Dear design office,

We run the limb-fitting centres of a regional health service. Our framework for knees is due for renewal, and we will tender for a mechanical knee joint for above-knee prostheses, about 400 a year. It is for adults of up to 100 kg who walk outdoors, sit down in low chairs and sometimes kneel. Many have a short, weak stump. The knee must not give way when they step on the heel, yet it must free itself for the swing and for sitting, with no lever to pull and no battery.

It has to fit what we stock. Our socket adapters are held by four M6 screws on a 36 mm square. Our shin tubes are 30 mm outside and at least 25 mm inside. Height from the tube's lower clamping face to the adapter face may be 190 mm at most, and width 80 mm, or short wearers and trousers become a problem. We want at least 125 degrees of bend and no more than 950 g.

Offers need proof to ISO 10328, level P5, including 3 million load cycles. The knee will see sweat, rain and -10 to 50 °C. Our prosthetists must be able to set the swing resistance with hexagon keys while the leg stays assembled, and to change worn parts with hand tools and a small press.

The price should stay under 700 euros a knee. We know you as a precision machining shop: heavy tooling can't be recovered from an order of this size, and one fitter builds each knee by hand.

Kind regards,
Head of procurement, limb-fitting service

# The design

## What the wearer's weight does to the knee

Places are y to the rear of the shin tube's axis and z above the tube's lower clamping face. P5 gives two proof loads. The heel load is 2,240 N, 52 mm ahead of the upper front pivot and 50 mm to one side. The forefoot load is 2,013 N, 72 mm ahead and 35 mm to one side. Kneeling adds a third case: 100 kg acting 200 mm from the knee is about 200 N m against the flexion stop. The standard's stop test is three times that.

## Safe on the heel, free on the toe

| Option | Result |
|---|---|
| Single axis | Body weight of 1,000 N passing 20 mm behind it gives 20 N m, which a weak stump must hold |
| Single axis with weight-operated brake | Holds, but stays locked while loaded, so the wearer can't sit down on it |
| Four-bar linkage, just past centre | Weight locks it or frees it, depending on where it acts |

I choose the four-bar. Two side links of 86 mm lean back 11.5°, and a rear link of 46 mm leans back 16.5°. In the straight knee the links therefore stand 5° past parallel. The lines of the links meet about 60 mm ahead of the tube and 150 mm below the clamping face. A load line behind that point, as on the heel, presses the linkage onto its stop. One in front of it, as on the forefoot, carries the links back to parallel, and the thigh can then bend the knee. I estimate 300 N on the forefoot for release, still to be tested.

The same pivots allow 142° of bend.

## Four pivots inside 80 mm

Head and body are 44 mm wide. The side links run outside them, and the rear link runs between ears 18 mm apart. Over the lock screws this makes 65 mm, so the 72 mm top plate is the widest piece.

In the forefoot case the links are 26.5 mm apart at the upper front pivot. The side links together carry 2,013 × (72 + 26.5) / 26.5 = 7.5 kN. The sideways offset adds 2,013 × 35 / 32.2 = 2.2 kN at one bearing, which makes 5.9 kN. The heel load comes to about the same, with less push but more offset. Plain bushes would carry that, but their wear would upset the 5° lock and their friction would delay release. Full-complement needle bearings, 12 × 16 × 10, are rated at 13.4 kN static.

The rear pivots use 10 × 14 × 10 bearings rated at 11 kN. Kneeling pulls the rear link with 8.4 kN, or 4.2 kN a bearing. The rear link floats 0.2 mm, so the front pivots alone guide the head sideways.

## Ending the bend and the stride

At full flexion two landings on the top plate meet two horns on the body, 15.5 mm behind the knee's momentary centre. Kneeling gives 200 / 0.0155 = 13 kN on about 95 mm², or 137 MPa. The stop test gives three times that, about 410 MPa, which is below the alloy's yield of about 500. This is why the horns are 7.5 mm wide: at 5.5 mm they would see about 560 MPa, too close to the breaking strength of about 570. A polyurethane bumper softens the last degrees. A second one, in an adjustable screw, is the extension stop and cushions heel strike.

## Slowing and returning the shin

A hydraulic cylinder would follow walking speed better. It also needs a honed bore, seals and filling, and its oil thickens at -10 °C. The price rules it out.

Instead a phenolic pad presses on the upper front shaft. Twelve disc springs give 445 N. The pad's saddle wraps 120° of the shaft, which raises the friction by about 17%, so 445 × 0.3 × 6 mm × 1.17 = 0.9 N m. At 1,320 N it is 2.8 N m. A 60° swing turns this pivot 76°, so the brake can absorb up to 3.7 J. Lip seals keep bearing grease off the pad.

A coil spring brings the shin forward. It pushes a piston against a hardened cam on the rear link with 107 to 200 N, on a lever that grows from 6.7 to 12.7 mm. The spring's cup needs 27 mm below the tube's upper end. Stacked above the tube, it would raise the knee from 170 to 197 mm, over the limit, so its tail hangs inside the tube.

There are no motors, cables or hoses.

## Metal from bar, plastic only where it pays

At 400 a year, dies for castings or forgings don't pay. Bar stock also gives the strength of 7075-T6. Steel side links of the same size would add about 70 g each and take the estimate from 850 to 990 g, over the limit.

| Pieces | Material | Process and what it asks |
|---|---|---|
| Body, head, side links, rear link | Aluminium 7075-T6 | Milled and anodised; cutter radii, bores open to the tool |
| Top plate | Aluminium 7075-T6 | Turned, then drilled and milled |
| Front shafts | 16MnCr5 | Turned, case-hardened, ground |
| Rear pins | 100Cr6 | Turned, hardened, ground |
| Cam block | Stainless 420 | Milled, hardened |
| Adjusting screws, plunger, bearing caps | Stainless 303 | Turned |
| Spring cup | Aluminium 6061-T6 | Turned |
| Piston, washers, spring guide | Acetal | Turned |
| Piston sleeve | Brass | Turned |
| Friction pad | Phenolic laminate | Turned; saddle milled |
| Locking pellet | PA6 | Turned |
| Assist spring | Spring steel | Coiled, coated |
| Knee cap | ABS | Moulded; draft, even wall |
| Bumpers | TPU | Moulded |

Both side links are one piece, turned end for end, and both front shafts are alike. This saves programs and spares.

Bought: needle bearings, lip seals, disc springs, O-ring and standard screws.

## Building and servicing it by hand

1. Press sleeve, bearings and washers into the body, then pin the rear link between its ears.
2. Fit the head's bearings, stop screw and bumpers, and push the first link's shaft through it. Add the brake, top plate and knee cap.
3. Pin the head to the rear link. Push the second link's shaft through the body.
4. Set side play with the two scalloped screws. One notch is 0.5 / 10 = 0.05 mm.
5. Insert piston, spring and cup from below, then the clamp screw.

One M3 screw frees the knee cap, which uncovers the brake and stop screws. A notch beside each rear bearing cap takes a hook, so the pivots can be opened and greased.

## Against the customer's list

| Target | Verdict |
|---|---|
| Height 190 mm | Met: 170 |
| Width 80 mm | Met: 72 |
| Bend 125° | Met: 142° |
| Mass 950 g | To be tested: I aim for 780 g, but the pieces add up to about 850 |
| Adapter and tube | Tube met: 30 H8 bore, 32 deep. Adapter open: four M6 on 36 mm match, but it may reach at most 26.5 mm behind the plate's centre, so the buyer must give the outline of those in stock |
| Stable on the heel, frees itself | To be tested |
| P5 proof and 3 million cycles | To be tested: the stop test loads the rear bearings above their static rating, which should dent but not break them |
| -10 to 50 °C, sweat, rain | To be tested |
| Swing resistance set on the assembled leg | Met for the brake: a 2 mm key frees the knee cap, and a 6 mm key sets the pad |
| Worn parts changed with hand tools and press | To be tested on the first knee |
| 700 euros | Not costed; friction brake, bar stock and shared links and shafts serve it. The moulds for knee cap and bumpers must be priced with it before we tender |

Weak spots, which stay open:

- The 600 N m stop test puts 12.6 kN on each rear bearing, above its 11 kN. I expect the knee to hold but to need an overhaul. Their rating marks dents, not breakage. If the test shows otherwise, the front's 13.4 kN bearings would cover it, but pins, link and ears must be redrawn for them.
- The assist spring gives nothing near 60° of bend. Gravity and the thigh start the return. If that proves too slow in walking, a second spring must act on the side links, which still turn there. It must let go below about 23° of bend, where they turn the other way.
- The swing ends in the links, where they come parallel, as a blow. The brake must be set to soften it; whether 3.7 J is enough must be worked out from the mass of shin and foot.
- The tube clamp's screw may be tightened to 15 N m at most. A hand on the key can overstep that, and a cracked lug lets go of the shin tube under the wearer. A lug 14.4 mm tall along the tube would be close to yield at 15 N m already. It is therefore drawn 21.4 mm tall and gets there at 15 × 21.4 / 14.4 = 22 N m, after the M6 screw, which yields at about 19. A stretched screw can loosen the tube too, so a torque key must be prescribed.
- Setting the assist spring needs the shin tube off, or a long key up through it. If the buyer counts this as swing resistance, the cup needs a drive from outside.

design.py (build123d, millimetres) builds the pieces and their assembly, and ends with product, the parts list, where each made piece names the folder of its shop programs. Its other words: bodies: what moves as one, the first standing still; joins: how the copies of a body hold; joints: a tree, each at 0 in the pose drawn; holds_by: the pair that keeps a setting, or hand, or load; flexible: thin and springy; stops: copies that meet at the end of a range; loops: pins that close a linkage; followers: pushed along until they touch; springs: their two ends; order: each copy with the way it comes from, and how far; show: about six seconds of the product at work; stands: false if it is held, hung or bolted down; mounted: what a wall, door or bench holds; bends: pressed aside as the other moves; part_of: the larger machine; carries: the load of its use; yearly: how many are made in a year; spec: the ratings, loads, sizes and flows of such a product; drives: what moves each axis; tolerances: datums, sizes and fits that matter, by piece. Part 1 of 2:

FILE: design.py
"""Four-bar prosthetic knee with a geometric stance lock, a friction brake and a spring extension assist.

x runs along the pivots, the front is toward -y, and the shin tube's axis is z. Side outlines are drawn as (y, z).
Pivots: A upper front, B lower front, C upper rear, D lower rear. The knee stands at full extension.
"""

import math

from build123d import *


# Linkage. The rear link leans further back than the side links, so the straight knee stands just past centre.
PIVOT_B = Vector(-17, 63.5)
PIVOT_D = Vector(11, 91)
SIDE_LINK_LENGTH, SIDE_LINK_LEAN = 86, 11.5
REAR_LINK_LENGTH, REAR_LINK_LEAN = 46, 16.5
PIVOT_A = PIVOT_B + Vector(0, SIDE_LINK_LENGTH).rotate(Axis.Z, -SIDE_LINK_LEAN)
PIVOT_C = PIVOT_D + Vector(0, REAR_LINK_LENGTH).rotate(Axis.Z, -REAR_LINK_LEAN)
FLEXION = 142  # of the head against the body
WIDTH = 44  # of head and body
FORK = 18  # between the ears
EAR_R = 14
EDGE_R = 1
LEAD_IN, SMALL_LEAD_IN = 0.4, 0.3
SIDE_PLAY = 0.05  # set by the scalloped screws in front, 0.05 a notch
REAR_PLAY = 0.2  # more behind, so that the front pivots alone guide the head sideways
WIDTH_BAND = 0.015  # each way, on the faces of forks, rear link and thrust washers, which set that play

# Metric screws: pitch, tap drill, clearance hole, cap head, countersunk head, key of a cap screw
PITCH = {3: 0.5, 4: 0.7, 5: 0.8, 6: 1}
TAP_DRILL = {3: 2.5, 4: 3.3, 5: 4.2, 6: 5}
CLEARANCE = {3: 3.4, 5: 5.5, 6: 6.6}
CAP_HEAD = {4: 7, 6: 10}
SUNK_HEAD = {3: 6.72, 5: 11.2}  # ISO 10642
CAP_KEY = {4: 3, 6: 5}
SUNK_KEY = {3: 2, 5: 3}
BUTTON_HEAD, BUTTON_HEIGHT, BUTTON_RIM, BUTTON_TOP = 5.7, 1.65, 0.25, 2.6  # ISO 7380 M3
SET_SCREW, SET_SCREW_LENGTH, SET_KEY, SET_SOCKET, SET_TIP_D, SET_TIP_OUT, SET_TIP_IN = 3, 4, 1.5, 1.2, 1.4, 0.7, 0.8  # brass-tipped set screw
FINE_PITCH = 1  # of the three adjusters
RELIEF_WIDTH, RELIEF_DEPTH = 2, 0.7  # behind a thread of that pitch
DRILL_POINT = 140

# Bearings: drawn cups with a full complement of needles, packed with water-resistant grease
FRONT_BORE, FRONT_D, FRONT_COUNT, FRONT_SUNK = 12, 16, 28, 0.9  # HN1210: 13.4 kN static, against 3.4 kN at each step
NEEDLE_BORE, NEEDLE_D, NEEDLE_COUNT, NEEDLE_SUNK = 10, 14, 24, 0.2  # HN1010 behind: 11 kN static
NEEDLE_WIDTH, NEEDLE_ROLLER, NEEDLE_WALL = 10, 1.5, 0.5
NEEDLE_PRESS = 0.03  # R6, as a drawn cup needs in aluminium
FRONT_SEAT, NEEDLE_SEAT = FRONT_D - NEEDLE_PRESS, NEEDLE_D - NEEDLE_PRESS
LIP_WIDTH, LIP_WALL, LIP_SQUEEZE = 3, 0.7, 0.05  # G sealing ring for that cup: it keeps the grease off the brake

# Washers take side thrust and cover the bearings. A spigot holds the thrust washers in the rear link, and the link washers in head and body.
WASHER_D, LINK_WASHER_D, WASHER_THICK, WASHER_EDGE = 18, 20, 1, 0.3
WASHER_SEAT, WASHER_SEAT_DEPTH, WASHER_SPIGOT, WASHER_PRESS, WASHER_PLAY = 13, 0.8, 0.7, 0.06, 0.6

# Bearing cap
CAP_D, CAP_HEIGHT, CAP_SKIN, CAP_RIM, CAP_CHAMFER = 22, 2.6, 0.8, 1.2, 0.5
CAP_SEAT_DEPTH, CAP_SEAT_CHAMFER, CAP_LEAD_IN, CAP_PRESS = 2.8, 0.8, 0.3, 0.05
PRY_D, PRY_AT, PRY_DEPTH = 4, 12, 3.8  # a notch beside the side link lets a hook under the cap's rim

# Body
TUBE_D, TUBE_DEPTH = 30, 32  # 30 H8, for a standard 30 mm shin tube
FOOT_R, FOOT_HEIGHT, FOOT_BLEND_R = 17.8, 6, 6
NECK_R, NECK_TAPER = 19.6, 3.2
NECK_WAIST, NECK_TOP, NECK_TOP_R = 62, 88, 17  # the neck closes in again behind the ears
BOSS_R = 13
BOSS_TIP, BOSS_TIP_R = Vector(-19, 50), 2.5
EAR_UNDER_R, EAR_FRONT_R = 110, 17
NECK_BLEND_R, CLAMP_BLEND_R = 5, 3
FORK_FLOOR, FORK_FLOOR_FROM = 71, -11  # it starts ahead of the piston, to let the cam's nose pass
FORK_DRAIN, FORK_DRAIN_FROM = 60, 13  # the floor steps down behind the piston
CLAMP_AT, CLAMP_R, CLAMP_WIDTH, CLAMP_EDGE_R = Vector(19.5, 14.5), 7.2, 32, 1.5  # the screw lies close to the tube, so that it bends the lug little
CLAMP_REACH = 3.5  # makes the lug taller, up and down the tube, so that the screw yields before it
CLAMP_SCREW, CLAMP_SCREW_LENGTH, CLAMP_SEAT, CLAMP_SEAT_D = 6, 25, 3, 10.6
SLIT_WIDTH, SLIT_SAW, SLIT_END = 2, 50, Vector(36, 22)  # the slit ends in the saw's arc
SEAL_BORE, SEAL_BORE_TOP, SEAL_PLAY = 24.5, 42, 0.1  # for the cup's O-ring, and wide enough to let the tap pass
CUP_THREAD, CUP_THREAD_TOP, COLLAR_SEAT = 24, 52, 54
SLEEVE_SEAT, SLEEVE_SEAT_TOP, SLEEVE_DRILL, SLEEVE_DRILL_TOP = 20, 73, 19.7, 85

# Extension assist
PISTON_BORE, PISTON_PLAY, PISTON_LENGTH, PISTON_EDGE, PISTON_STROKE = 18, 0.15, 30, 2, 12.5  # the play lets acetal swell
PISTON_POCKET, PISTON_POCKET_DEPTH = 14.5, 25
SLEEVE_COLLAR, SLEEVE_COLLAR_HEIGHT, SLEEVE_PRESS = 22, 1.5, 0.04
SPRING_D, SPRING_WIRE, SPRING_COILS, SPRING_FREE, SPRING_FITTED = 14, 2.2, 19, 80, 66  # 107 to 200 N
GUIDE_FLANGE, GUIDE_D, GUIDE_LENGTH, VENT_D = 1.5, 9, 14, 4
CUP_LENGTH, CUP_FLOOR, CUP_TAIL_D, CUP_TAIL_LENGTH, CUP_KEY = 44, 5, 17.5, 30, 6  # only the tail hangs in the shin tube
CUP_MOUTH, CUP_MOUTH_DEPTH, CUP_THREAD_LENGTH, CUP_GROOVE_AT = 18.6, 12, 7, 32.6
CUP_RING, O_RING_CORD, GROOVE_DEPTH, GROOVE_WIDTH = 22, 1.5, 1.25, 2  # the O-ring keeps the cup from turning

# Side link, front shaft and scalloped screw. Each shaft is pressed and keyed into one link, and slides in the other, which the scalloped screw keeps on.
LINK_WIDTH, LINK_THICK, LINK_BOW_R, LINK_EDGE_R = 24, 6, 120, 1.5
KEY_EYE, EYE_PRESS = 12.5, 0.03
SCREW_EYE, SHAFT_PLAY, SHAFT_DRILL_DEPTH = FRONT_BORE, 0.01, 56  # H7 on h6
SHAFT_SHORT = 0.4  # of its tip, so that the scalloped screw bears on the link
SHAFT_MOUTH, SHAFT_MOUTH_DEPTH, SHAFT_CENTRE = 8.2, 1.2, 9.2  # clears the screw's plain neck and takes a centre
SHAFT_HEAD_D, SHAFT_HEAD_HEIGHT, SHAFT_HEAD_SUNK, SHAFT_HEAD_CHAMFER = 16.5, 2.7, 1, 1.5
SHAFT_FLAT, SHAFT_FLAT_ANGLE, KEY_PLAY, KEY_CORNER_R = 6.8, 10, 0.06, 1.6
SCALLOP_D, SCALLOP_HEIGHT, SCALLOP_FACE_D, SCALLOP_RIM, SCALLOPS, SCALLOP_KEY = 17, 3, 13.5, 1.6, 10, 4
SCALLOP_THREAD, SCALLOP_PITCH, SCALLOP_SHANK, SCALLOP_NECK, SHAFT_THREAD_DEPTH = 8, 0.5, 7, 1.2, 7.5
SCALLOP_SOCKET, SCALLOP_PILOT = 2.8, 7.5
LOCK_SCREW, LOCK_SCREW_LENGTH, LOCK_SUNK, LOCK_RADIUS, LOCK_ANGLE, LOCK_PLAY, LOCK_SEAT_PLAY = 4, 5, 0.5, 11, 48, 0.1, 0.2

# Rear link, its pins and the cam block: X points to the rear, Y from D to C
HUB_R, SHANK_FRONT, SHANK_FILLET = 9, 6, 6
SHANK_BACK = 6  # clear of the head's fork at full flexion, so that the link is pulled and never bent
CAM_PAD, CAM_PAD_TOP, CAM_PAD_END = 7.5, 11, 15  # the cam block's seat, raised so that its screw stays clear of the eye
POCKET_AT, POCKET_LENGTH, POCKET_WIDTH, POCKET_DEPTH, POCKET_R = 17.5, 10, 11, 1.5, 2.2
PIN_LENGTH, PIN_PLAY, PIN_BORE, PIN_PRESS = 40, 0.01, 5, 0.02  # pressed into the link, so that it can't fret in the eye
CAM_CENTRE, CAM_R = Vector(-9.5, 8.5), 19.5
CAM_WIDTH = 15  # narrower than the link, and so clear of the thrust washers
CAM_FACE, CAM_TOP, CAM_TAIL, CAM_THROAT_AT, CAM_THROAT_R, CAM_TIP_R, CAM_TIP_ANGLE = 10.5, 10.7, 2.5, 1.5, 6.5, 0.6, 42
CAM_TAPER = 13  # each side of the nose
CAM_SCREW, CAM_SCREW_LENGTH, CAM_SCREW_AT, CAM_SEAT_D, CAM_SEAT_DEPTH = 3, 5, 7, 6, 1.7
CAM_THREAD, CAM_DRILL = 4.5, 5.3  # depths in the rear link

# Top plate
PLATE_D, PLATE_THICK, PLATE_Y, PLATE_Z, PLATE_EDGE_R = 72, 7.5, -12.5, 162.5, 1.2
ADAPTER_SQUARE, ADAPTER_SCREW = 36, 6  # standard four-hole socket adapter, whose screws may enter 7 at most
SPIGOT_D, SPIGOT_HEIGHT, SPIGOT_PLAY, SPIGOT_BORE_DEPTH, PLATE_BORE = 22, 3, 0.04, 3.5, 17
PLATE_SCREW, PLATE_SCREW_LENGTH, PLATE_SCREW_PAIRS = 5, 14, ((14.5, -19.5), (7, 10.5))
SCREW_SUNK, SCREW_SEAT_D = 1.5, 12  # deep enough for the rear heads to lie below the landings
PLATE_THREAD, PLATE_DRILL = 9.2, 10.5  # depths in the head

# Head
HEAD_ROUND_Y = -16.5  # centre of the half round that head and knee cap share in plan
BROW, BROW_R, BROW_LEAN = Vector(-13.5, 156), 14, 3
HEAD_HEEL = 14.5  # where the ears' slope meets the plate
FORK_DEPTH, FORK_LEAN = 9.5, 20  # the floor of the head's fork: how far it lies ahead of C, and how far it leans back
WEB_FRONT, WEB_UNDER, WEB_OVER, WEB_FILLET, WEB_JAW = 30, 9, 5.5, 4.5, 13  # round the stop screw and the brake
TONGUE_WIDTH, TONGUE_Z = 11, 114.3  # carries the knee cap

# Flexion stop: two landings in the top plate's rear edge come down level on two horns of the body, 15.5 behind the knee's centre
# Kneeling with 200 N m puts 13 kN on the horns and 8 kN of pull on the rear link; the stop test of ISO 10328, 600 N m, three times as much.
HORN_THICK, HORN_LENGTH, HORN_LEAN, HORN_EDGE_R, HORN_ROOT_R = 7.5, 7.5, 20, 0.5, 6
LANDING_FROM, LANDING_WIDTH, LANDING_CLEAR = 14, 10, 0.5

# Bumpers: each sits in a nest and stands proud of its rim. The stop screw's rim, or the horns, take over before it is crushed
BUMPER_D, BUMPER_HEIGHT, BUMPER_EDGE_R, BUMPER_FOOT_D, BUMPER_FOOT_HEIGHT, BUMPER_LEAD_IN = 10, 7.5, 1, 12.8, 1.4, 0.6  # 50 Shore D
NEST_D, NEST_GROOVE_D, NEST_GROOVE_WIDTH, NEST_VENT = 12, 13, 1.5, 2  # the foot snaps into the stop screw's groove, and is pressed into the head
STOP_BELOW_C, STOP_PROUD, STOP_THREAD, STOP_LENGTH, STOP_HEAD_D, STOP_HEAD_LENGTH, STOP_KEY, STOP_PILOT = 16, 2, 10, 20, 15, 7.5, 5, 11
STOP_SEAT_D, STOP_SEAT_DEPTH, STOP_LOCK_AT, SOCKET_DEPTH = 15.5, 7, 22, 4.5
FLEXION_ABOVE_C, FLEXION_PROUD = 14, 4

# Swing brake: a pad on shaft A, set from the front under the knee cap; 0.9 N m as set and 2.8 at most
BRAKE_RISE, BRAKE_THREAD, BRAKE_THREAD_FROM, BRAKE_SEAT_D, BRAKE_SEAT_AT, BRAKE_SCREW_LENGTH, BRAKE_KEY = 7, 14, 16, 14.5, 26.5, 7, 6
BRAKE_DRILL, BRAKE_REAMED_FROM = 12.8, 1
PAD_BACK, PAD_HORN, PAD_PLAY, PAD_PIN_LENGTH, PAD_PRESS = 8.5, 3, 0.12, 3, 0.06
PLUNGER_D, PLUNGER_FLANGE, PLUNGER_STEM, PLUNGER_STEM_LENGTH, PLUNGER_BORE = 12.8, 1.5, 5.9, 11.5, 4
DISC_D, DISC_BORE, DISC_THICK, DISC_CONE = 12.5, 6.2, 0.7, 0.3  # DIN 2093 A12.5
DISC_PACKS, DISCS_NESTED, DISC_SET = 6, 2, 0.07  # nested pairs in series, each pressed down by DISC_SET: 445 N as set, 1320 N at most
PELLET_D, PELLET_LENGTH, PELLET_FLOOR, PELLET_PRESS = 3, 2.5, 4.3, 0.06  # the head's thread bites into it and keeps the screw from turning

# Knee cap
COVER_R, COVER_WALL, COVER_DRAFT, COVER_GAP, COVER_EDGE_R = 22.2, 2.4, 0.75, 0.3, 3
CHIN_Z, CHIN_FRONT_Y, CHIN_FRONT_R, CHIN_REAR_Y, CHIN_REAR_R = 113, -2.5, 42, 3.5, 18
KEEL_WIDTH, KEEL_FRONT, KEEL_BACK, KEEL_Z, KEEL_HEIGHT, KEEL_R, KEEL_EDGE_R = 16, -20.5, 1.5, 111.3, 12, 5, 1.2
KEEL_BOW_Y, KEEL_BOW_R = -12, 17  # its underside sweeps up to the front
COVER_SCREW, COVER_SCREW_LENGTH, COVER_SCREW_Y, COVER_THREAD, COVER_DRILL = 3, 8, -8.5, 6.5, 8
COVER_OPENING, COVER_OPENING_R, SHUT_OFF = 35, 1, 3  # for the rear link, and for the horns as the extension bumper gives
KEEL_ROOT_R = 0.6

# Sizes that follow
LINK_INSIDE = WIDTH / 2 + WASHER_THICK + SIDE_PLAY / 2
LINK_OUTSIDE = LINK_INSIDE + LINK_THICK
SHAFT_SEAT = LINK_THICK - SHAFT_HEAD_SUNK - SMALL_LEAD_IN  # this and the next from under the shaft's head
SHAFT_LENGTH = 2 * LINK_OUTSIDE - SHAFT_HEAD_SUNK - SHAFT_SHORT
REAR_WIDTH = FORK - 2 * WASHER_THICK - REAR_PLAY
PIN_D = NEEDLE_BORE - PIN_PLAY
PIN_SEAT = PIN_D - PIN_PRESS
ALONG = (PIVOT_C - PIVOT_D).normalized()
AFT = ALONG.rotate(Axis.Z, -90)
FLOOR_UP = Vector(0, 1).rotate(Axis.Z, -FORK_LEAN)
FLOOR_OUT = FLOOR_UP.rotate(Axis.Z, -90)
STOP_AXIS = PIVOT_C - FLOOR_UP * STOP_BELOW_C
STOP_NEST, FLEXION_NEST = BUMPER_HEIGHT - STOP_PROUD, BUMPER_HEIGHT - FLEXION_PROUD
STOP_WEDGE = math.radians(FORK_LEAN - REAR_LINK_LEAN)  # the bumper's upper edge meets the link first
STOP_RIM = SHANK_FRONT / math.cos(STOP_WEDGE) - (STOP_BELOW_C - BUMPER_D / 2 + BUMPER_EDGE_R) * math.tan(STOP_WEDGE) + STOP_PROUD
FLEXION_AT = PIVOT_C + FLOOR_UP * FLEXION_ABOVE_C - FLOOR_OUT * FORK_DEPTH
VENT_AT = FLEXION_AT - FLOOR_OUT * FLEXION_NEST + FLOOR_UP * NEST_D / 4
BRAKE_WAY = Vector(-1, 0).rotate(Axis.Z, -BRAKE_RISE)
BRAKE_GUIDE = BRAKE_THREAD - FINE_PITCH
PISTON_TOP = (PIVOT_D + AFT * CAM_CENTRE.X + ALONG * CAM_CENTRE.Y).Y - CAM_R
SPRING_SEAT = PISTON_TOP - PISTON_LENGTH + PISTON_POCKET_DEPTH - SPRING_FITTED
CUP_Z = SPRING_SEAT - GUIDE_FLANGE - CUP_FLOOR
PACK_HEIGHT = DISCS_NESTED * DISC_THICK + DISC_CONE
DISC_STACK = DISC_PACKS * (PACK_HEIGHT - DISC_SET)
LOCK_AT = Vector(0, -SIDE_LINK_LENGTH / 2) + Vector(0, LOCK_RADIUS).rotate(Axis.Z, LOCK_ANGLE)
PLATE_SCREWS = [(side * x, y) for x, y in PLATE_SCREW_PAIRS for side in (-1, 1)]
LANDING_EDGE, LANDING_OUT = Vector(LANDING_FROM, PLATE_Z + PLATE_THICK), Vector(0, -1).rotate(Axis.Z, FLEXION)
LANDING_X = FORK / 2 - LANDING_CLEAR + LANDING_WIDTH / 2
HORN_OUTSIDE = FORK / 2 + HORN_THICK
ON_BASE = (Align.CENTER, Align.CENTER, Align.MIN)
UNDER_TOP = (Align.CENTER, Align.CENTER, Align.MAX)


def meet(a, to_a, b, to_b):
    """The point at to_a from a and to_b from b, on the left of the way from a to b."""
    way, span = (b - a).normalized(), (b - a).length
    along = (to_a**2 - to_b**2 + span**2) / (2 * span)
    return a + way * along + way.rotate(Axis.Z, 90) * math.sqrt(to_a**2 - along**2)


# At full flexion: where pivot A stands, the angle at it (the side links swing back too), and the height of the landings
FOLDED_A = meet(PIVOT_B, SIDE_LINK_LENGTH, PIVOT_D - (PIVOT_C - PIVOT_A).rotate(Axis.Z, -FLEXION), REAR_LINK_LENGTH)
KNEE_RANGE = round(FLEXION - (FOLDED_A - PIVOT_B).get_angle(PIVOT_A - PIVOT_B), 2)
HORN_TOP = (FOLDED_A + (LANDING_EDGE - PIVOT_A).rotate(Axis.Z, -FLEXION)).Y


def belt(*wheels):
    """The face inside a belt that runs anticlockwise round (centre, radius) pairs: a negative radius is hollow, 0 a corner."""
    wheels = [(Vector(centre), radius) for centre, radius in wheels]
    spans = []
    for (a, ra), (b, rb) in zip(wheels, wheels[1:] + wheels[:1]):
        sine = (ra - rb) / (b - a).length
        lean = math.copysign(90, sine) if abs(sine) > 1 - 1e-9 else math.degrees(math.asin(sine))
        out = (b - a).normalized().rotate(Axis.Z, lean - 90)
        spans.append((a + out * ra, b + out * rb, out.rotate(Axis.Z, 90)))
    edges = []
    for (_, arrive, heading), (leave, end, _), (_, radius) in zip(spans[-1:] + spans, spans, wheels):
        if radius:
            edges.append(Edge.make_tangent_arc(arrive, heading, leave))
        if (end - leave).length > 1e-5:
            edges.append(Edge.make_line(leave, end))
    return Face(Wire(edges))


def point_height(d):
    return d / 2 / math.tan(math.radians(DRILL_POINT / 2))


def turned(*corners):
    """A solid of revolution about z through (radius, z) corners."""
    with BuildPart() as solid:
        with BuildSketch(Plane.XZ):
            Polygon(*corners, align=None)
        revolve(axis=Axis.Z)
    return solid.part


def drilled(d, depth):
    """A blind hole from z = 0 downward, with the drill's point."""
    return turned((0, 0), (d / 2, 0), (d / 2, -depth), (0, -depth - point_height(d)))


def tapped(size, thread, depth):
    """A blind tapped hole from z = 0 downward: the thread at its major diameter, then the tap drill."""
    core = TAP_DRILL[size]
    return turned((0, 0), (size / 2, 0), (size / 2, -thread), (core / 2, -thread), (core / 2, -depth), (0, -depth - point_height(core)))


def through_bore(d, length, lead_in=LEAD_IN):
    """A bore centred on z = 0 with a lead-in at both mouths."""
    r, end = d / 2, length / 2
    return turned((0, -end), (r + lead_in, -end), (r, lead_in - end), (r, end - lead_in), (r + lead_in, end), (0, end))


def blind_bore(d, depth):
    """A flat-bottomed bore from z = 0 downward, with a lead-in."""
    return turned((0, 0), (d / 2 + LEAD_IN, 0), (d / 2, -LEAD_IN), (d / 2, -depth), (0, -depth))


def pry_notch(rear, front):
    """From a rear pivot to its notch, which lies toward the front pivot."""
    return (front - rear).normalized() * PRY_AT


def ear_bore(notch):
    """The seats of two needle bearings and their caps, centred on z = 0."""
    r, floor = NEEDLE_SEAT / 2, WIDTH / 2 - CAP_SEAT_DEPTH
    half = [(r, floor - LEAD_IN), (r + LEAD_IN, floor), (CAP_D / 2, floor), (CAP_D / 2, WIDTH / 2 - CAP_SEAT_CHAMFER), (CAP_D / 2 + CAP_SEAT_CHAMFER, WIDTH / 2), (0, WIDTH / 2)]
    with BuildPart() as bore:
        add(turned(*[(r, -z) for r, z in reversed(half)], *half))
        with Locations(*[(notch.X, notch.Y, side * WIDTH / 2) for side in (1, -1)]):
            Cylinder(PRY_D / 2, 2 * PRY_DEPTH)
    return bore.part


def hex_socket(key, depth):
    """A hexagon socket from z = 0 downward."""
    with BuildPart() as socket:
        with BuildSketch():
            RegularPolygon(key / 2, 6, major_radius=False)
        extrude(amount=-depth)
    return socket.part


def on_pivot(point, x=0, side=1):
    """A place on a crosswise axis, with z pointing out to that side."""
    return Plane((side * x, point.X, point.Y), x_dir=(0, side, 0), z_dir=(side, 0, 0)).location


def in_middle(point, way):
    """A place in the middle plane, with z pointing along way."""
    return Plane((0, point.X, point.Y), x_dir=(1, 0, 0), z_dir=(0, way.X, way.Y)).location


def edges_at_sides(part, width):
    """The outlines of a piece's two side faces."""
    sides = [face for face in part.faces().filter_by(Plane.YZ) if abs(abs(face.center().X) - width / 2) < 1e-4]
    return [edge for face in sides for edge in face.outer_wire().edges()]


def rims(part, *heights):
    """The largest circular edge at each height."""
    circles = part.edges().filter_by(GeomType.CIRCLE)
    return [circles.filter_by_position(Axis.Z, z - 1e-3, z + 1e-3).sort_by(SortBy.RADIUS)[-1] for z in heights]


def horn_wheels():
    """From the ear's back up over the horn, and down its ramp to the ear's top."""
    rear = Vector(PIVOT_D.X + EAR_R - HORN_EDGE_R, HORN_TOP - HORN_EDGE_R)
    front, down = rear - Vector(HORN_LENGTH - 2 * HORN_EDGE_R, 0), Vector(0, -1).rotate(Axis.Z, -HORN_LEAN)
    start = front + down.rotate(Axis.Z, -90) * (HORN_EDGE_R + HORN_ROOT_R)
    nearest = start + down * (PIVOT_D - start).dot(down)
    root = nearest - down * math.sqrt((EAR_R + HORN_ROOT_R) ** 2 - (nearest - PIVOT_D).length ** 2)
    return [(PIVOT_D, EAR_R), (rear, HORN_EDGE_R), (front, HORN_EDGE_R), (root, -HORN_ROOT_R)]


def body_outline(horn=()):
    """The front boss and the ears, seen from the side."""
    under = meet(BOSS_TIP, EAR_UNDER_R - BOSS_TIP_R, PIVOT_D, EAR_UNDER_R - EAR_R)
    hollow = meet(PIVOT_B, BOSS_R + EAR_FRONT_R, PIVOT_D, EAR_R + EAR_FRONT_R)
    return belt((PIVOT_B, BOSS_R), (BOSS_TIP, BOSS_TIP_R), (under, EAR_UNDER_R), *horn, (PIVOT_D, EAR_R), (hollow, -EAR_FRONT_R))


def neck_outline():
    """Half of the neck's section, as (radius, z)."""
    waist_r = NECK_R + (NECK_WAIST - FOOT_HEIGHT) * math.tan(math.radians(NECK_TAPER))
    with BuildSketch() as neck:
        with BuildLine():
            flank = Line((NECK_R, FOOT_HEIGHT), (waist_r, NECK_WAIST))
            TangentArc(flank @ 1, (NECK_TOP_R, NECK_TOP), tangent=flank % 1)
            Polyline((NECK_TOP_R, NECK_TOP), (0, NECK_TOP), (0, 0), (FOOT_R, 0), flank @ 0)
        make_face()
        fillet(neck.vertices().sort_by_distance((NECK_R, FOOT_HEIGHT))[0], FOOT_BLEND_R)
    return neck.face()


def lug_outline():
    low, high = CLAMP_AT.Y - CLAMP_REACH, CLAMP_AT.Y + CLAMP_REACH
    return belt(*[(corner, CLAMP_R) for corner in ((CLAMP_AT.X, low), (CLAMP_AT.X, high), (0, high), (0, low))])


def body_skin():
    """The outside of the body, before any hole or slot."""
    with BuildPart() as lug:
        with BuildSketch(Plane.YZ):
            add(lug_outline())
        extrude(amount=CLAMP_WIDTH / 2, both=True)
        fillet(edges_at_sides(lug, CLAMP_WIDTH), CLAMP_EDGE_R)
    with BuildPart() as skin:
        # The neck, cut off where it runs into the boss and the ears
        with BuildSketch(Plane.XZ):
            add(neck_outline())
        revolve(axis=Axis.Z)
        with BuildSketch(Plane.YZ):
            with Locations(PIVOT_B):
                Polygon((-BOSS_R, 0), (0, 0), (PIVOT_D - PIVOT_B) * 2, (-BOSS_R, NECK_TOP), align=None)
        extrude(amount=WIDTH, both=True, mode=Mode.SUBTRACT)
        # Boss and ears, blended into the neck and trimmed to the width
        with BuildSketch(Plane.YZ):
            add(body_outline())
        extrude(amount=WIDTH, both=True)
        fillet(skin.edges(Select.NEW), NECK_BLEND_R)
        Box(WIDTH, 4 * WIDTH, 6 * WIDTH, mode=Mode.INTERSECT)
        fillet(edges_at_sides(skin, WIDTH), EDGE_R)
        # Clamp lug
        add(lug.part)
        fillet(skin.edges(Select.NEW), CLAMP_BLEND_R)
    return skin.part


def fork_step(start):
    """A deeper part of the fork, seen from above."""
    return belt(((0, start + FORK / 2), FORK / 2), ((0, WIDTH), FORK / 2))


def make_body():
    cup_core = CUP_THREAD - FINE_PITCH
    with BuildPart() as body:
        add(body_skin())
        # Horns of the flexion stop
        with BuildSketch(Plane.YZ):
            add(belt(*horn_wheels()))
        extrude(amount=HORN_OUTSIDE, both=True)
        # Tube seat, the cup's seal bore and thread, the sleeve's seat
        with BuildSketch(Plane.XZ):
            Polygon(
                (0, 0), (TUBE_D / 2 + 2 * LEAD_IN, 0), (TUBE_D / 2, 2 * LEAD_IN), (TUBE_D / 2, TUBE_DEPTH),
                (SEAL_BORE / 2 + LEAD_IN, TUBE_DEPTH), (SEAL_BORE / 2, TUBE_DEPTH + LEAD_IN), (SEAL_BORE / 2, SEAL_BORE_TOP),
                (CUP_THREAD / 2, SEAL_BORE_TOP), (CUP_THREAD / 2, CUP_THREAD_TOP), (cup_core / 2, CUP_THREAD_TOP), (cup_core / 2, COLLAR_SEAT),
                (SLEEVE_SEAT / 2, COLLAR_SEAT), (SLEEVE_SEAT / 2, SLEEVE_SEAT_TOP), (SLEEVE_DRILL / 2, SLEEVE_SEAT_TOP),
                (SLEEVE_DRILL / 2, SLEEVE_DRILL_TOP), (0, SLEEVE_DRILL_TOP + point_height(SLEEVE_DRILL)), align=None,
            )
        revolve(axis=Axis.Z, mode=Mode.SUBTRACT)
        # Fork: level with the boss in front of the piston, deeper round it for the cam
        with Locations((0, 0, PIVOT_B.Y + BOSS_R)):
            Box(FORK, 2 * WIDTH, WIDTH, align=ON_BASE, mode=Mode.SUBTRACT)
        for start, floor in ((FORK_FLOOR_FROM, FORK_FLOOR), (FORK_DRAIN_FROM, FORK_DRAIN)):
            with BuildSketch(Plane.XY.offset(floor)):
                add(fork_step(start))
            extrude(amount=WIDTH, mode=Mode.SUBTRACT)
        # Pivots. The front one is reamed right through, to keep its bearings in line; the sleeve closes the port that this opens in its seat.
        with Locations(on_pivot(PIVOT_B)):
            add(through_bore(FRONT_SEAT, WIDTH), mode=Mode.SUBTRACT)
        with Locations(on_pivot(PIVOT_D)):
            add(ear_bore(pry_notch(PIVOT_D, PIVOT_B)), mode=Mode.SUBTRACT)
        # Clamp: the screw passes one half of the lug and draws the other
        with Locations(on_pivot(CLAMP_AT, CLAMP_WIDTH / 2 - CLAMP_SEAT)):
            Cylinder(CLAMP_SEAT_D / 2, CLAMP_R, align=ON_BASE, mode=Mode.SUBTRACT)
            Cylinder(CLEARANCE[CLAMP_SCREW] / 2, CLAMP_WIDTH / 2 - CLAMP_SEAT, align=UNDER_TOP, mode=Mode.SUBTRACT)
            Cylinder(CLAMP_SCREW / 2, CLAMP_WIDTH + CLAMP_R, align=UNDER_TOP, mode=Mode.SUBTRACT)
        with BuildSketch(Plane.YZ):
            add(belt((SLIT_END, SLIT_SAW / 2), ((SLIT_END.X, -SLIT_SAW), SLIT_SAW / 2)))
        extrude(amount=SLIT_WIDTH / 2, both=True, mode=Mode.SUBTRACT)
    return body.part


def brow_peak(gap=0):
    """Where the seam between head and knee cap meets the top plate."""
    start, z = BROW + Vector(-BROW_R - gap, 0).rotate(Axis.Z, BROW_LEAN), PLATE_Z - gap
    return start.X - (z - start.Y) * math.tan(math.radians(BROW_LEAN)), z


def head_outline():
    """The head's full-width part, seen from the side."""
    return belt((brow_peak(), 0), (BROW, BROW_R), (PIVOT_C, EAR_R), ((HEAD_HEEL, PLATE_Z), 0))


def across_stop(ahead, z):
    """The point at height z on a line parallel to the fork's floor and so far ahead of C."""
    start = STOP_AXIS - FLOOR_OUT * ahead
    return start + FLOOR_UP * ((z - start.Y) / FLOOR_UP.Y)


def web_outline(under):
    """The head's middle, seen from the side: the web holds brake and stop screw and ends in the edge under, given front first."""
    jaw = BROW + Vector(-BROW_R, -WEB_JAW).rotate(Axis.Z, BROW_LEAN)
    hollow = STOP_AXIS - FLOOR_OUT * (WEB_FRONT + WEB_FILLET) + FLOOR_UP * (WEB_OVER - WEB_FILLET)
    with BuildSketch() as web:
        add(head_outline())
        add(belt((brow_peak(), 0), (jaw, 0), (hollow, -WEB_FILLET), *[(corner, 0) for corner in under], (across_stop(FORK_DEPTH, PLATE_Z), 0)))
    return web.face()


WEB_EDGE = [STOP_AXIS - FLOOR_OUT * ahead - FLOOR_UP * WEB_UNDER for ahead in (WEB_FRONT, FORK_DEPTH)]
TONGUE_EDGE = [across_stop(ahead, TONGUE_Z) for ahead in (WEB_FRONT, FORK_DEPTH)]


def head_plan(radius):
    """Head and knee cap, seen from above."""
    return belt(((0, HEAD_ROUND_Y), radius), ((0, 2 * WIDTH), radius))


def make_head():
    with BuildPart() as head:
        for outline, width in ((head_outline(), WIDTH), (web_outline(WEB_EDGE), FORK), (web_outline(TONGUE_EDGE), TONGUE_WIDTH)):
            with BuildSketch(Plane.YZ):
                add(outline)
            extrude(amount=width / 2, both=True)
        # The front corners follow the knee cap
        with BuildSketch():
            add(head_plan(WIDTH / 2))
        extrude(amount=PLATE_Z + 1, mode=Mode.INTERSECT)
        # Fork for the rear link, with the flexion bumper in its floor
        with Locations(in_middle(FLEXION_AT, FLOOR_OUT)):
            Box(FORK, 3 * WIDTH, WIDTH, align=ON_BASE, mode=Mode.SUBTRACT)
            add(blind_bore(NEST_D, FLEXION_NEST), mode=Mode.SUBTRACT)
        with Locations((0, VENT_AT.X, PLATE_Z)):
            add(drilled(NEST_VENT, PLATE_Z - VENT_AT.Y), mode=Mode.SUBTRACT)
        # Pivots
        with Locations(on_pivot(PIVOT_A)):
            add(through_bore(FRONT_SEAT, WIDTH), mode=Mode.SUBTRACT)
        with Locations(on_pivot(PIVOT_C)):
            add(ear_bore(pry_notch(PIVOT_C, PIVOT_A)), mode=Mode.SUBTRACT)
        # Extension stop and its lock screw
        with Locations(in_middle(STOP_AXIS - FLOOR_OUT * FORK_DEPTH, FLOOR_OUT)):
            Cylinder(STOP_SEAT_D / 2, STOP_SEAT_DEPTH, align=UNDER_TOP, mode=Mode.SUBTRACT)
            Cylinder(STOP_THREAD / 2, WEB_FRONT - FORK_DEPTH + WEB_FILLET, align=UNDER_TOP, mode=Mode.SUBTRACT)
        with Locations(on_pivot(STOP_AXIS - FLOOR_OUT * STOP_LOCK_AT)):
            Cylinder(SET_SCREW / 2, FORK / 2, align=ON_BASE, mode=Mode.SUBTRACT)
        # Swing brake: the pad's guide, the thread and a spot face
        with Locations(in_middle(PIVOT_A + BRAKE_WAY * BRAKE_SEAT_AT, BRAKE_WAY)):
            add(drilled(BRAKE_DRILL, BRAKE_SEAT_AT), mode=Mode.SUBTRACT)
            Cylinder(BRAKE_GUIDE / 2, BRAKE_SEAT_AT - BRAKE_REAMED_FROM, align=UNDER_TOP, mode=Mode.SUBTRACT)
            Cylinder(BRAKE_THREAD / 2, BRAKE_SEAT_AT - BRAKE_THREAD_FROM, align=UNDER_TOP, mode=Mode.SUBTRACT)
            Cylinder(BRAKE_SEAT_D / 2, BROW_R, align=ON_BASE, mode=Mode.SUBTRACT)
        # Top plate's spigot and screws, knee cap's screw
        with Locations((0, PLATE_Y, PLATE_Z)):
            add(blind_bore(SPIGOT_D, SPIGOT_BORE_DEPTH), mode=Mode.SUBTRACT)
        with Locations(*[(x, y, PLATE_Z) for x, y in PLATE_SCREWS]):
            add(tapped(PLATE_SCREW, PLATE_THREAD, PLATE_DRILL), mode=Mode.SUBTRACT)
        with Locations(in_middle(Vector(COVER_SCREW_Y, TONGUE_Z), Vector(0, -1))):
            add(tapped(COVER_SCREW, COVER_THREAD, COVER_DRILL), mode=Mode.SUBTRACT)
    return head.part


def make_top_plate():
    spigot = SPIGOT_D - SPIGOT_PLAY
    with BuildPart() as plate:
        Cylinder(PLATE_D / 2, PLATE_THICK, align=ON_BASE)
        Cylinder(spigot / 2, SPIGOT_HEIGHT, align=UNDER_TOP)
        fillet(rims(plate, PLATE_THICK), PLATE_EDGE_R)
        chamfer(rims(plate, 0, -SPIGOT_HEIGHT), LEAD_IN)
        with Locations((0, 0, PLATE_THICK)):
            CounterSinkHole(PLATE_BORE / 2, PLATE_BORE / 2 + LEAD_IN, counter_sink_angle=90)
            with GridLocations(ADAPTER_SQUARE, ADAPTER_SQUARE, 2, 2):
                Hole(ADAPTER_SCREW / 2)
            with Locations(*[(x, y - PLATE_Y, (SCREW_SEAT_D - SUNK_HEAD[PLATE_SCREW]) / 2 - SCREW_SUNK) for x, y in PLATE_SCREWS]):
                CounterSinkHole(CLEARANCE[PLATE_SCREW] / 2, SCREW_SEAT_D / 2, counter_sink_angle=90)
        # Landings for the body's horns
        with Locations(in_middle(LANDING_EDGE - Vector(PLATE_Y, PLATE_Z), LANDING_OUT)):
            with GridLocations(2 * LANDING_X, 0, 2, 1):
                Box(LANDING_WIDTH, WIDTH, WIDTH, align=ON_BASE, mode=Mode.SUBTRACT)
    return plate.part


def cover_form(wall):
    """The knee cap's outside as a solid, or with a wall the room inside it."""
    top, front, rear = PLATE_Z + wall, CHIN_FRONT_R - wall, CHIN_REAR_R - wall
    keel_z, keel_width = (TONGUE_Z, TONGUE_WIDTH + 2 * KEEL_ROOT_R) if wall else (KEEL_Z - KEEL_EDGE_R, KEEL_WIDTH)
    keel_back = KEEL_BACK + 2 * KEEL_R + wall
    with BuildPart() as keel:
        with BuildSketch(Plane.XY.offset(keel_z)):
            with Locations((0, KEEL_FRONT + wall)):
                RectangleRounded(keel_width, keel_back - KEEL_FRONT - wall, KEEL_R - wall, align=(Align.CENTER, Align.MIN))
        extrude(amount=KEEL_HEIGHT, taper=-2 * COVER_DRAFT)
        if wall:
            fillet(keel.edges().group_by(Axis.Z)[0], KEEL_ROOT_R)
        else:
            with BuildSketch(Plane.YZ):
                add(belt(*[((y, KEEL_Z + KEEL_BOW_R), KEEL_BOW_R) for y in (KEEL_BOW_Y, WIDTH)]))
            extrude(amount=KEEL_WIDTH, both=True, mode=Mode.INTERSECT)
            fillet(keel.edges(Select.NEW), KEEL_EDGE_R)
    with BuildPart() as form:
        with BuildSketch(Plane.XY.offset(top)):
            add(head_plan(COVER_R - wall))
        extrude(amount=KEEL_Z - top, taper=COVER_DRAFT)
        with BuildSketch(Plane.YZ):
            above = top + CHIN_FRONT_R
            chin, nape = ((CHIN_FRONT_Y, CHIN_Z + CHIN_FRONT_R), front), ((CHIN_REAR_Y, CHIN_Z + CHIN_REAR_R), rear)
            add(belt(((CHIN_FRONT_Y - front, above), 0), chin, nape, ((CHIN_REAR_Y + rear, above), 0)))
        extrude(amount=WIDTH, both=True, mode=Mode.INTERSECT)
        fillet([edge for edge in form.edges(Select.NEW) if edge.bounding_box().max.Z < top - 1], COVER_EDGE_R - wall)
        add(keel.part)
        if not wall:
            fillet(form.edges(Select.NEW), KEEL_ROOT_R)
    return form.part


def cover_beyond():
    """All that lies above and behind the knee cap's rim, seen from the side."""
    far, top = 2 * WIDTH, PLATE_Z - COVER_GAP
    return belt(
        ((-far, top), 0), (brow_peak(COVER_GAP), 0), (BROW, BROW_R + COVER_GAP), (PIVOT_C, EAR_R + COVER_GAP),
        ((far, PIVOT_C.Y - EAR_R - COVER_GAP), 0), ((far, top + far), 0), ((-far, top + far), 0),
    )


def cover_opening():
    """Where the rear link and the horns come through the knee cap."""
    with BuildPart() as opening:
        with BuildSketch(Plane.XY.offset(KEEL_Z - 1)):
            with Locations((0, KEEL_BACK)):
                RectangleRounded(COVER_OPENING, WIDTH, COVER_OPENING_R, align=(Align.CENTER, Align.MIN))
        extrude(amount=2 * KEEL_HEIGHT, taper=-SHUT_OFF)
    return opening.part


def make_knee_cap():
    with BuildPart() as cover:
        add(cover_form(0))
        add(cover_form(COVER_WALL), mode=Mode.SUBTRACT)
        with BuildSketch(Plane.YZ):
            add(cover_beyond())
        extrude(amount=WIDTH, both=True, mode=Mode.SUBTRACT)
        add(cover_opening(), mode=Mode.SUBTRACT)
        with Locations(in_middle(Vector(COVER_SCREW_Y, KEEL_Z), Vector(0, -1))):
            CounterSinkHole(CLEARANCE[COVER_SCREW] / 2, SUNK_HEAD[COVER_SCREW] / 2, KEEL_HEIGHT, 90)
    return cover.part


def side_link_outline():
    half = SIDE_LINK_LENGTH / 2
    bow = Vector(math.sqrt(LINK_BOW_R**2 - half**2), 0)
    end = LINK_WIDTH / 2
    return belt(((0, half), end), (bow, LINK_BOW_R + end), ((0, -half), end), (bow, end - LINK_BOW_R))


def key_outline(play=0):
    """The shaft's head with its flat, or with play the recess for it."""
    with BuildSketch() as key:
        Circle(SHAFT_HEAD_D / 2 + 2 * play)
        with Locations((0, -SHAFT_FLAT - play / 2)):
            Rectangle(SHAFT_HEAD_D, SHAFT_HEAD_D, align=(Align.CENTER, Align.MAX), mode=Mode.SUBTRACT)
        if play:
            fillet(key.vertices(), KEY_CORNER_R)
    return key.face()


KEY_PLACE = Location((0, SIDE_LINK_LENGTH / 2, LINK_THICK - SHAFT_HEAD_SUNK), -SHAFT_FLAT_ANGLE)
SCALLOP_PLACE = Location((0, -SIDE_LINK_LENGTH / 2, LINK_THICK), LOCK_ANGLE + 90)
LOCK_PLACE = Location((LOCK_AT.X, LOCK_AT.Y, LINK_THICK - LOCK_SUNK))


def make_side_link():
    with BuildPart() as link:
        with BuildSketch():
            add(side_link_outline())
        extrude(amount=LINK_THICK)
        fillet(link.edges().group_by(Axis.Z)[-1], LINK_EDGE_R)
        chamfer(link.edges().group_by(Axis.Z)[0], LEAD_IN)
        with Locations((0, -SIDE_LINK_LENGTH / 2, LINK_THICK / 2)):
            add(through_bore(SCREW_EYE, LINK_THICK, SMALL_LEAD_IN), mode=Mode.SUBTRACT)
        # The recess clocks one shaft in this link; the other shaft has its head in the other link
        with BuildSketch(Plane(KEY_PLACE)):
            add(key_outline(KEY_PLAY))
        extrude(amount=SHAFT_HEAD_SUNK, mode=Mode.SUBTRACT)
        with Locations(KEY_PLACE):
            CounterSinkHole(KEY_EYE / 2, KEY_EYE / 2 + SMALL_LEAD_IN, counter_sink_angle=90)
        with Locations(LOCK_PLACE):
            Cylinder(CAP_HEAD[LOCK_SCREW] / 2 + LOCK_SEAT_PLAY, LINK_THICK, align=ON_BASE, mode=Mode.SUBTRACT)
            Hole(LOCK_SCREW / 2)
    return link.part


def shaft_profile():
    """The ground part of a front shaft as (radius, z), from its tip to its head: raceway and press seat."""
    journal, seat = (FRONT_BORE - SHAFT_PLAY) / 2, (KEY_EYE + EYE_PRESS) / 2
    return [(journal - LEAD_IN, -SHAFT_LENGTH), (journal, LEAD_IN - SHAFT_LENGTH), (journal, -SHAFT_SEAT - (seat - journal)), (seat, -SHAFT_SEAT), (seat, 0)]


def make_front_shaft():
    with BuildPart() as shaft:
        Cylinder(SHAFT_HEAD_D / 2, SHAFT_HEAD_HEIGHT, align=ON_BASE)
        chamfer(rims(shaft, SHAFT_HEAD_HEIGHT), SHAFT_HEAD_CHAMFER)
        add(turned((0, -SHAFT_LENGTH), *shaft_profile(), (0, 0)))
        with Locations((0, -SHAFT_FLAT)):
            Box(SHAFT_HEAD_D, SHAFT_HEAD_D, SHAFT_HEAD_D, align=(Align.CENTER, Align.MAX, Align.CENTER), mode=Mode.SUBTRACT)
        # Tapped for the scalloped screw, and drilled on to save weight
        with Locations(Location((0, 0, -SHAFT_LENGTH), (180, 0, 0))):
            add(drilled(SCALLOP_THREAD - SCALLOP_PITCH, SHAFT_DRILL_DEPTH), mode=Mode.SUBTRACT)
            Cylinder(SCALLOP_THREAD / 2, SHAFT_THREAD_DEPTH, align=UNDER_TOP, mode=Mode.SUBTRACT)
            Cylinder(SHAFT_MOUTH / 2, SHAFT_MOUTH_DEPTH, align=UNDER_TOP, mode=Mode.SUBTRACT)
            Cone(0, SHAFT_CENTRE / 2, SHAFT_CENTRE / 2 / math.tan(math.radians(30)), align=UNDER_TOP, mode=Mode.SUBTRACT)
    return shaft.part


def make_scalloped_screw():
    with BuildPart() as screw:
        with BuildSketch(Plane.XZ):
            Polygon((0, 0), (SCALLOP_D / 2, 0), (SCALLOP_D / 2, SCALLOP_RIM), (SCALLOP_FACE_D / 2, SCALLOP_HEIGHT), (0, SCALLOP_HEIGHT), align=None)
        revolve(axis=Axis.Z)
        Cylinder(SCALLOP_THREAD / 2, SCALLOP_SHANK, align=UNDER_TOP)
        chamfer(rims(screw, -SCALLOP_SHANK), LEAD_IN)
        with PolarLocations(LOCK_RADIUS, SCALLOPS):
            Hole(CAP_HEAD[LOCK_SCREW] / 2 + LOCK_PLAY)
        with Locations((0, 0, SCALLOP_HEIGHT)):
            add(drilled(SCALLOP_KEY, SCALLOP_PILOT), mode=Mode.SUBTRACT)
            add(hex_socket(SCALLOP_KEY, SCALLOP_SOCKET), mode=Mode.SUBTRACT)
    return screw.part


def hub_hollow(x, hub, way):
    """The fillet between a hub and the face at x, above the hub or below it."""
    across = abs(x) + SHANK_FILLET
    return (math.copysign(across, x), hub + way * math.sqrt((HUB_R + SHANK_FILLET) ** 2 - across**2)), -SHANK_FILLET


def rear_link_outline():
    return belt(
        ((0, 0), HUB_R), hub_hollow(SHANK_BACK, 0, 1), hub_hollow(SHANK_BACK, REAR_LINK_LENGTH, -1),
        ((0, REAR_LINK_LENGTH), HUB_R), hub_hollow(-SHANK_FRONT, REAR_LINK_LENGTH, -1),
        ((-SHANK_FRONT - SHANK_FILLET, CAM_PAD_END), -SHANK_FILLET), ((-CAM_PAD, CAM_PAD_TOP), 0), hub_hollow(-CAM_PAD, 0, 1),
    )


def make_rear_link():
    with BuildPart() as link:
        with BuildSketch():
            add(rear_link_outline())
        extrude(amount=REAR_WIDTH / 2, both=True)
        # Pin bores, with a seat for a thrust washer at each mouth
        with Locations((0, 0), (0, REAR_LINK_LENGTH)):
            add(through_bore(PIN_SEAT, REAR_WIDTH - 2 * WASHER_SEAT_DEPTH), mode=Mode.SUBTRACT)
            with Locations((0, 0, REAR_WIDTH / 2), (0, 0, -REAR_WIDTH / 2)):
                Cylinder(WASHER_SEAT / 2, 2 * WASHER_SEAT_DEPTH, mode=Mode.SUBTRACT)
        # From the front: the pocket and the cam block's screw
        with BuildSketch(Plane.YZ.offset(-SHANK_FRONT)):
            with Locations((POCKET_AT, 0)):
                RectangleRounded(POCKET_LENGTH, POCKET_WIDTH, POCKET_R)
        extrude(amount=POCKET_DEPTH, both=True, mode=Mode.SUBTRACT)
        with Locations(Plane((-CAM_PAD, CAM_SCREW_AT, 0), z_dir=(-1, 0, 0))):
            add(tapped(CAM_SCREW, CAM_THREAD, CAM_DRILL), mode=Mode.SUBTRACT)
            Cylinder(CAM_SCREW / 2, HUB_R, align=ON_BASE, mode=Mode.SUBTRACT)
    return link.part


def cam_outline():
    """A hook whose underside is an eccentric arc, seated on the front of the rear link's lower hub."""
    throat = Vector(-CAM_FACE - CAM_THROAT_R, CAM_THROAT_AT)
    tip = CAM_CENTRE + Vector(CAM_TIP_R - CAM_R, 0).rotate(Axis.Z, CAM_TIP_ANGLE)
    tail = (-CAM_TAIL, CAM_CENTRE.Y - math.sqrt(CAM_R**2 - (CAM_TAIL + CAM_CENTRE.X) ** 2))
    with BuildSketch() as cam:
        add(belt(((-CAM_TAIL, CAM_TOP), 0), ((-CAM_FACE, CAM_TOP), 0), (throat, -CAM_THROAT_R), (tip, CAM_TIP_R), (CAM_CENTRE, CAM_R), (tail, 0)))
        add(rear_link_outline(), mode=Mode.SUBTRACT)
    return cam.face()


def make_cam_block():
    with BuildPart() as cam:
        with BuildSketch():
            add(cam_outline())
        extrude(amount=CAM_WIDTH / 2, both=True)
        for side in (1, -1):
            slope = Vector(0, 0, side).rotate(Axis.Y, -side * CAM_TAPER)
            split(bisect_by=Plane((-CAM_FACE, 0, side * CAM_WIDTH / 2), z_dir=slope), keep=Keep.BOTTOM)
        with Locations(Plane((-CAM_FACE, CAM_SCREW_AT, 0), z_dir=(-1, 0, 0))):
            CounterBoreHole(CLEARANCE[CAM_SCREW] / 2, CAM_SEAT_D / 2, CAM_SEAT_DEPTH, CAM_FACE)
    return cam.part

def groove(d, width):
    """A ring centred on z = 0 that cuts a groove down to d."""
    return turned((d / 2, -width / 2), (d, -width / 2), (d, width / 2), (d / 2, width / 2))


def make_rear_pin():
    with BuildPart() as pin:
        Cylinder(PIN_D / 2, PIN_LENGTH)
        chamfer(rims(pin, -PIN_LENGTH / 2, PIN_LENGTH / 2), LEAD_IN)
        Hole(PIN_BORE / 2)
    return pin.part


def spigot_washer(d, seat, shaft):
    """Lies at z = 0, with its spigot pressed into the seat."""
    with BuildPart() as washer:
        Cylinder(d / 2, WASHER_THICK, align=ON_BASE)
        Cylinder((seat + WASHER_PRESS) / 2, WASHER_SPIGOT, align=UNDER_TOP)
        chamfer(rims(washer, WASHER_THICK), WASHER_EDGE)
        chamfer(rims(washer, -WASHER_SPIGOT), WASHER_EDGE / 2)
        Hole((shaft + WASHER_PLAY) / 2)
    return washer.part


def make_thrust_washer():
    return spigot_washer(WASHER_D, WASHER_SEAT, NEEDLE_BORE)


def make_link_washer():
    return spigot_washer(LINK_WASHER_D, FRONT_SEAT, FRONT_BORE)


def make_bearing_cap():
    with BuildPart() as cap:
        Cylinder((CAP_D + CAP_PRESS) / 2, CAP_HEIGHT, align=ON_BASE)
        chamfer(rims(cap, CAP_HEIGHT), CAP_CHAMFER)
        chamfer(rims(cap, 0), CAP_LEAD_IN)
        Cylinder(CAP_D / 2 - CAP_RIM, CAP_HEIGHT - CAP_SKIN, align=ON_BASE, mode=Mode.SUBTRACT)
    return cap.part


def make_piston():
    with BuildPart() as piston:
        Cylinder((PISTON_BORE - PISTON_PLAY) / 2, PISTON_LENGTH, align=ON_BASE)
        chamfer(rims(piston, PISTON_LENGTH), PISTON_EDGE)
        chamfer(rims(piston, 0), LEAD_IN)
        Cylinder(PISTON_POCKET / 2, PISTON_POCKET_DEPTH, align=ON_BASE, mode=Mode.SUBTRACT)
    return piston.part


def make_guide_sleeve():
    height = FORK_FLOOR - COLLAR_SEAT
    with BuildPart() as sleeve:
        Cylinder((SLEEVE_SEAT + SLEEVE_PRESS) / 2, height, align=ON_BASE)
        Cylinder(SLEEVE_COLLAR / 2, SLEEVE_COLLAR_HEIGHT, align=UNDER_TOP)
        chamfer(rims(sleeve, height), LEAD_IN)
        with Locations(Location((0, 0, -SLEEVE_COLLAR_HEIGHT), (180, 0, 0))):
            CounterSinkHole(PISTON_BORE / 2, PISTON_BORE / 2 + LEAD_IN, counter_sink_angle=90)
    return sleeve.part


def make_assist_spring():
    with BuildPart() as spring:
        Cylinder(SPRING_D / 2, SPRING_FITTED, align=ON_BASE)
        Hole(SPRING_D / 2 - SPRING_WIRE)
    return spring.part


def make_spring_guide():
    with BuildPart() as guide:
        Cylinder(SPRING_D / 2, GUIDE_FLANGE, align=UNDER_TOP)
        Cylinder(GUIDE_D / 2, GUIDE_LENGTH, align=ON_BASE)
        chamfer(rims(guide, GUIDE_LENGTH), 2 * LEAD_IN)
        Hole(VENT_D / 2)
    return guide.part


def make_adjusting_cup():
    with BuildPart() as cup:
        Cylinder(CUP_TAIL_D / 2, CUP_TAIL_LENGTH, align=ON_BASE)
        with Locations((0, 0, CUP_TAIL_LENGTH)):
            Cylinder(CUP_THREAD / 2, CUP_LENGTH - CUP_TAIL_LENGTH, align=ON_BASE)
            Cylinder((SEAL_BORE - SEAL_PLAY) / 2, CUP_LENGTH - CUP_THREAD_LENGTH - RELIEF_WIDTH - CUP_TAIL_LENGTH, align=ON_BASE)
        chamfer(rims(cup, 0, CUP_TAIL_LENGTH, CUP_LENGTH), RELIEF_DEPTH)
        with Locations((0, 0, CUP_GROOVE_AT)):
            add(groove(SEAL_BORE - 2 * GROOVE_DEPTH, GROOVE_WIDTH), mode=Mode.SUBTRACT)
        with Locations((0, 0, CUP_LENGTH - CUP_THREAD_LENGTH - RELIEF_WIDTH / 2)):
            add(groove(CUP_THREAD - 2 * RELIEF_DEPTH, RELIEF_WIDTH), mode=Mode.SUBTRACT)
        with Locations((0, 0, CUP_LENGTH)):
            CounterBoreHole(PISTON_POCKET / 2, CUP_MOUTH / 2, CUP_MOUTH_DEPTH, CUP_LENGTH - CUP_FLOOR)
            add(hex_socket(CUP_KEY, CUP_LENGTH), mode=Mode.SUBTRACT)  # right through, so that the spring's room breathes
    return cup.part


def make_stop_screw():
    with BuildPart() as screw:
        Cylinder(STOP_HEAD_D / 2, STOP_HEAD_LENGTH, align=UNDER_TOP)
        Cylinder(STOP_THREAD / 2, STOP_LENGTH, align=UNDER_TOP)
        chamfer(rims(screw, 0), LEAD_IN)
        chamfer(rims(screw, -STOP_LENGTH), RELIEF_DEPTH)
        with Locations((0, 0, -STOP_HEAD_LENGTH - RELIEF_WIDTH / 2)):
            add(groove(STOP_THREAD - 2 * RELIEF_DEPTH, RELIEF_WIDTH), mode=Mode.SUBTRACT)
        add(blind_bore(NEST_D, STOP_NEST), mode=Mode.SUBTRACT)
        with Locations((0, 0, -STOP_NEST)):
            Cylinder(NEST_GROOVE_D / 2, NEST_GROOVE_WIDTH, align=ON_BASE, mode=Mode.SUBTRACT)
        with Locations(Location((0, 0, -STOP_LENGTH), (180, 0, 0))):
            add(drilled(STOP_KEY, STOP_PILOT), mode=Mode.SUBTRACT)
            add(hex_socket(STOP_KEY, SOCKET_DEPTH), mode=Mode.SUBTRACT)
    return screw.part


PELLET_PLACE = Plane((0, PELLET_FLOOR, -BRAKE_SCREW_LENGTH / 2), z_dir=(0, 1, 0)).location


def make_friction_screw():
    """Bears on the disc springs at z = 0; its bore guides the plunger's stem."""
    with BuildPart() as screw:
        Cylinder(BRAKE_THREAD / 2, BRAKE_SCREW_LENGTH, align=UNDER_TOP)
        chamfer(rims(screw, 0, -BRAKE_SCREW_LENGTH), RELIEF_DEPTH)
        Hole(BRAKE_KEY / 2)
        with Locations((0, 0, SOCKET_DEPTH - BRAKE_SCREW_LENGTH)):
            add(hex_socket(BRAKE_KEY, SOCKET_DEPTH), mode=Mode.SUBTRACT)
        with Locations(PELLET_PLACE):
            Cylinder(PELLET_D / 2, BRAKE_THREAD, align=ON_BASE, mode=Mode.SUBTRACT)
    return screw.part


def make_locking_pellet():
    with BuildPart() as pellet:
        Cylinder((PELLET_D + PELLET_PRESS) / 2, PELLET_LENGTH, align=ON_BASE)
        chamfer(rims(pellet, 0), SMALL_LEAD_IN)
    return pellet.part


def make_friction_plunger():
    """Spreads the disc springs' force over the pad at z = 0; the stem centres them."""
    with BuildPart() as plunger:
        Cylinder(PLUNGER_D / 2, PLUNGER_FLANGE, align=ON_BASE)
        Cylinder(PLUNGER_STEM / 2, PLUNGER_FLANGE + PLUNGER_STEM_LENGTH, align=ON_BASE)
        chamfer(rims(plunger, 0, PLUNGER_FLANGE + PLUNGER_STEM_LENGTH), LEAD_IN)
        Hole(PLUNGER_BORE / 2)
    return plunger.part


def make_friction_pad():
    """The shaft's axis is x; the pin is pressed into the plunger."""
    with BuildPart() as pad:
        with Locations((0, 0, PAD_BACK)):
            Cylinder((BRAKE_GUIDE - PAD_PLAY) / 2, PAD_BACK - PAD_HORN, align=UNDER_TOP)
            Cylinder((PLUNGER_BORE + PAD_PRESS) / 2, PAD_PIN_LENGTH, align=ON_BASE)
        chamfer(rims(pad, PAD_HORN, PAD_BACK + PAD_PIN_LENGTH), LEAD_IN)
        Cylinder(FRONT_BORE / 2, BRAKE_THREAD, rotation=(0, 90, 0), mode=Mode.SUBTRACT)
    return pad.part


def make_bumper():
    with BuildPart() as bumper:
        Cylinder(BUMPER_D / 2, BUMPER_HEIGHT, align=ON_BASE)
        Cylinder(BUMPER_FOOT_D / 2, BUMPER_FOOT_HEIGHT, align=ON_BASE)
        fillet(rims(bumper, BUMPER_HEIGHT), BUMPER_EDGE_R)
        chamfer(rims(bumper, 0), BUMPER_LEAD_IN)
    return bumper.part


def drawn_cup(bore, d):
    with BuildPart() as cup:
        Cylinder(d / 2, NEEDLE_WIDTH)
        fillet(cup.edges().filter_by(GeomType.CIRCLE), 0.8 * NEEDLE_WALL)
        Cylinder(d / 2 - NEEDLE_WALL, NEEDLE_WIDTH - 2 * NEEDLE_WALL, mode=Mode.SUBTRACT)
        Hole(bore / 2 + 0.2 * NEEDLE_ROLLER)  # the lips keep the needles in
    return cup.part


def needle_ring(bore, count):
    middle, length = (bore + NEEDLE_ROLLER) / 2, NEEDLE_WIDTH - 2 * NEEDLE_WALL - 0.2
    with BuildPart() as needles:
        Cylinder(middle + 0.2 * NEEDLE_ROLLER, length)
        Hole(middle - 0.2 * NEEDLE_ROLLER)
        with PolarLocations(middle, count):
            Cylinder(NEEDLE_ROLLER / 2 - 0.01, length)
    return needles.part


def make_needle_bearing_cup():
    return drawn_cup(NEEDLE_BORE, NEEDLE_D)


def make_needle_bearing_needles():
    return needle_ring(NEEDLE_BORE, NEEDLE_COUNT)


def make_front_bearing_cup():
    return drawn_cup(FRONT_BORE, FRONT_D)


def make_front_bearing_needles():
    return needle_ring(FRONT_BORE, FRONT_COUNT)


def make_sealing_ring():
    """Its back is at z = 0, and its lip points to the grease."""
    rim, lip, root = FRONT_D / 2, FRONT_BORE / 2 - LIP_SQUEEZE, FRONT_D / 2 - 1.5 * LIP_WALL
    with BuildPart() as ring:
        with BuildSketch(Plane.XZ):
            Polygon(
                (rim, 0), (rim, LIP_WIDTH), (rim - LIP_WALL, LIP_WIDTH), (rim - LIP_WALL, LIP_WALL), (root, LIP_WALL),
                (lip + LIP_WALL / 2, LIP_WIDTH - LIP_WALL / 2), (lip, LIP_WIDTH - LIP_WALL), (root - LIP_WALL / 2, 0), align=None,
            )
        revolve(axis=Axis.Z)
        chamfer(rims(ring, 0), SMALL_LEAD_IN)
    return ring.part
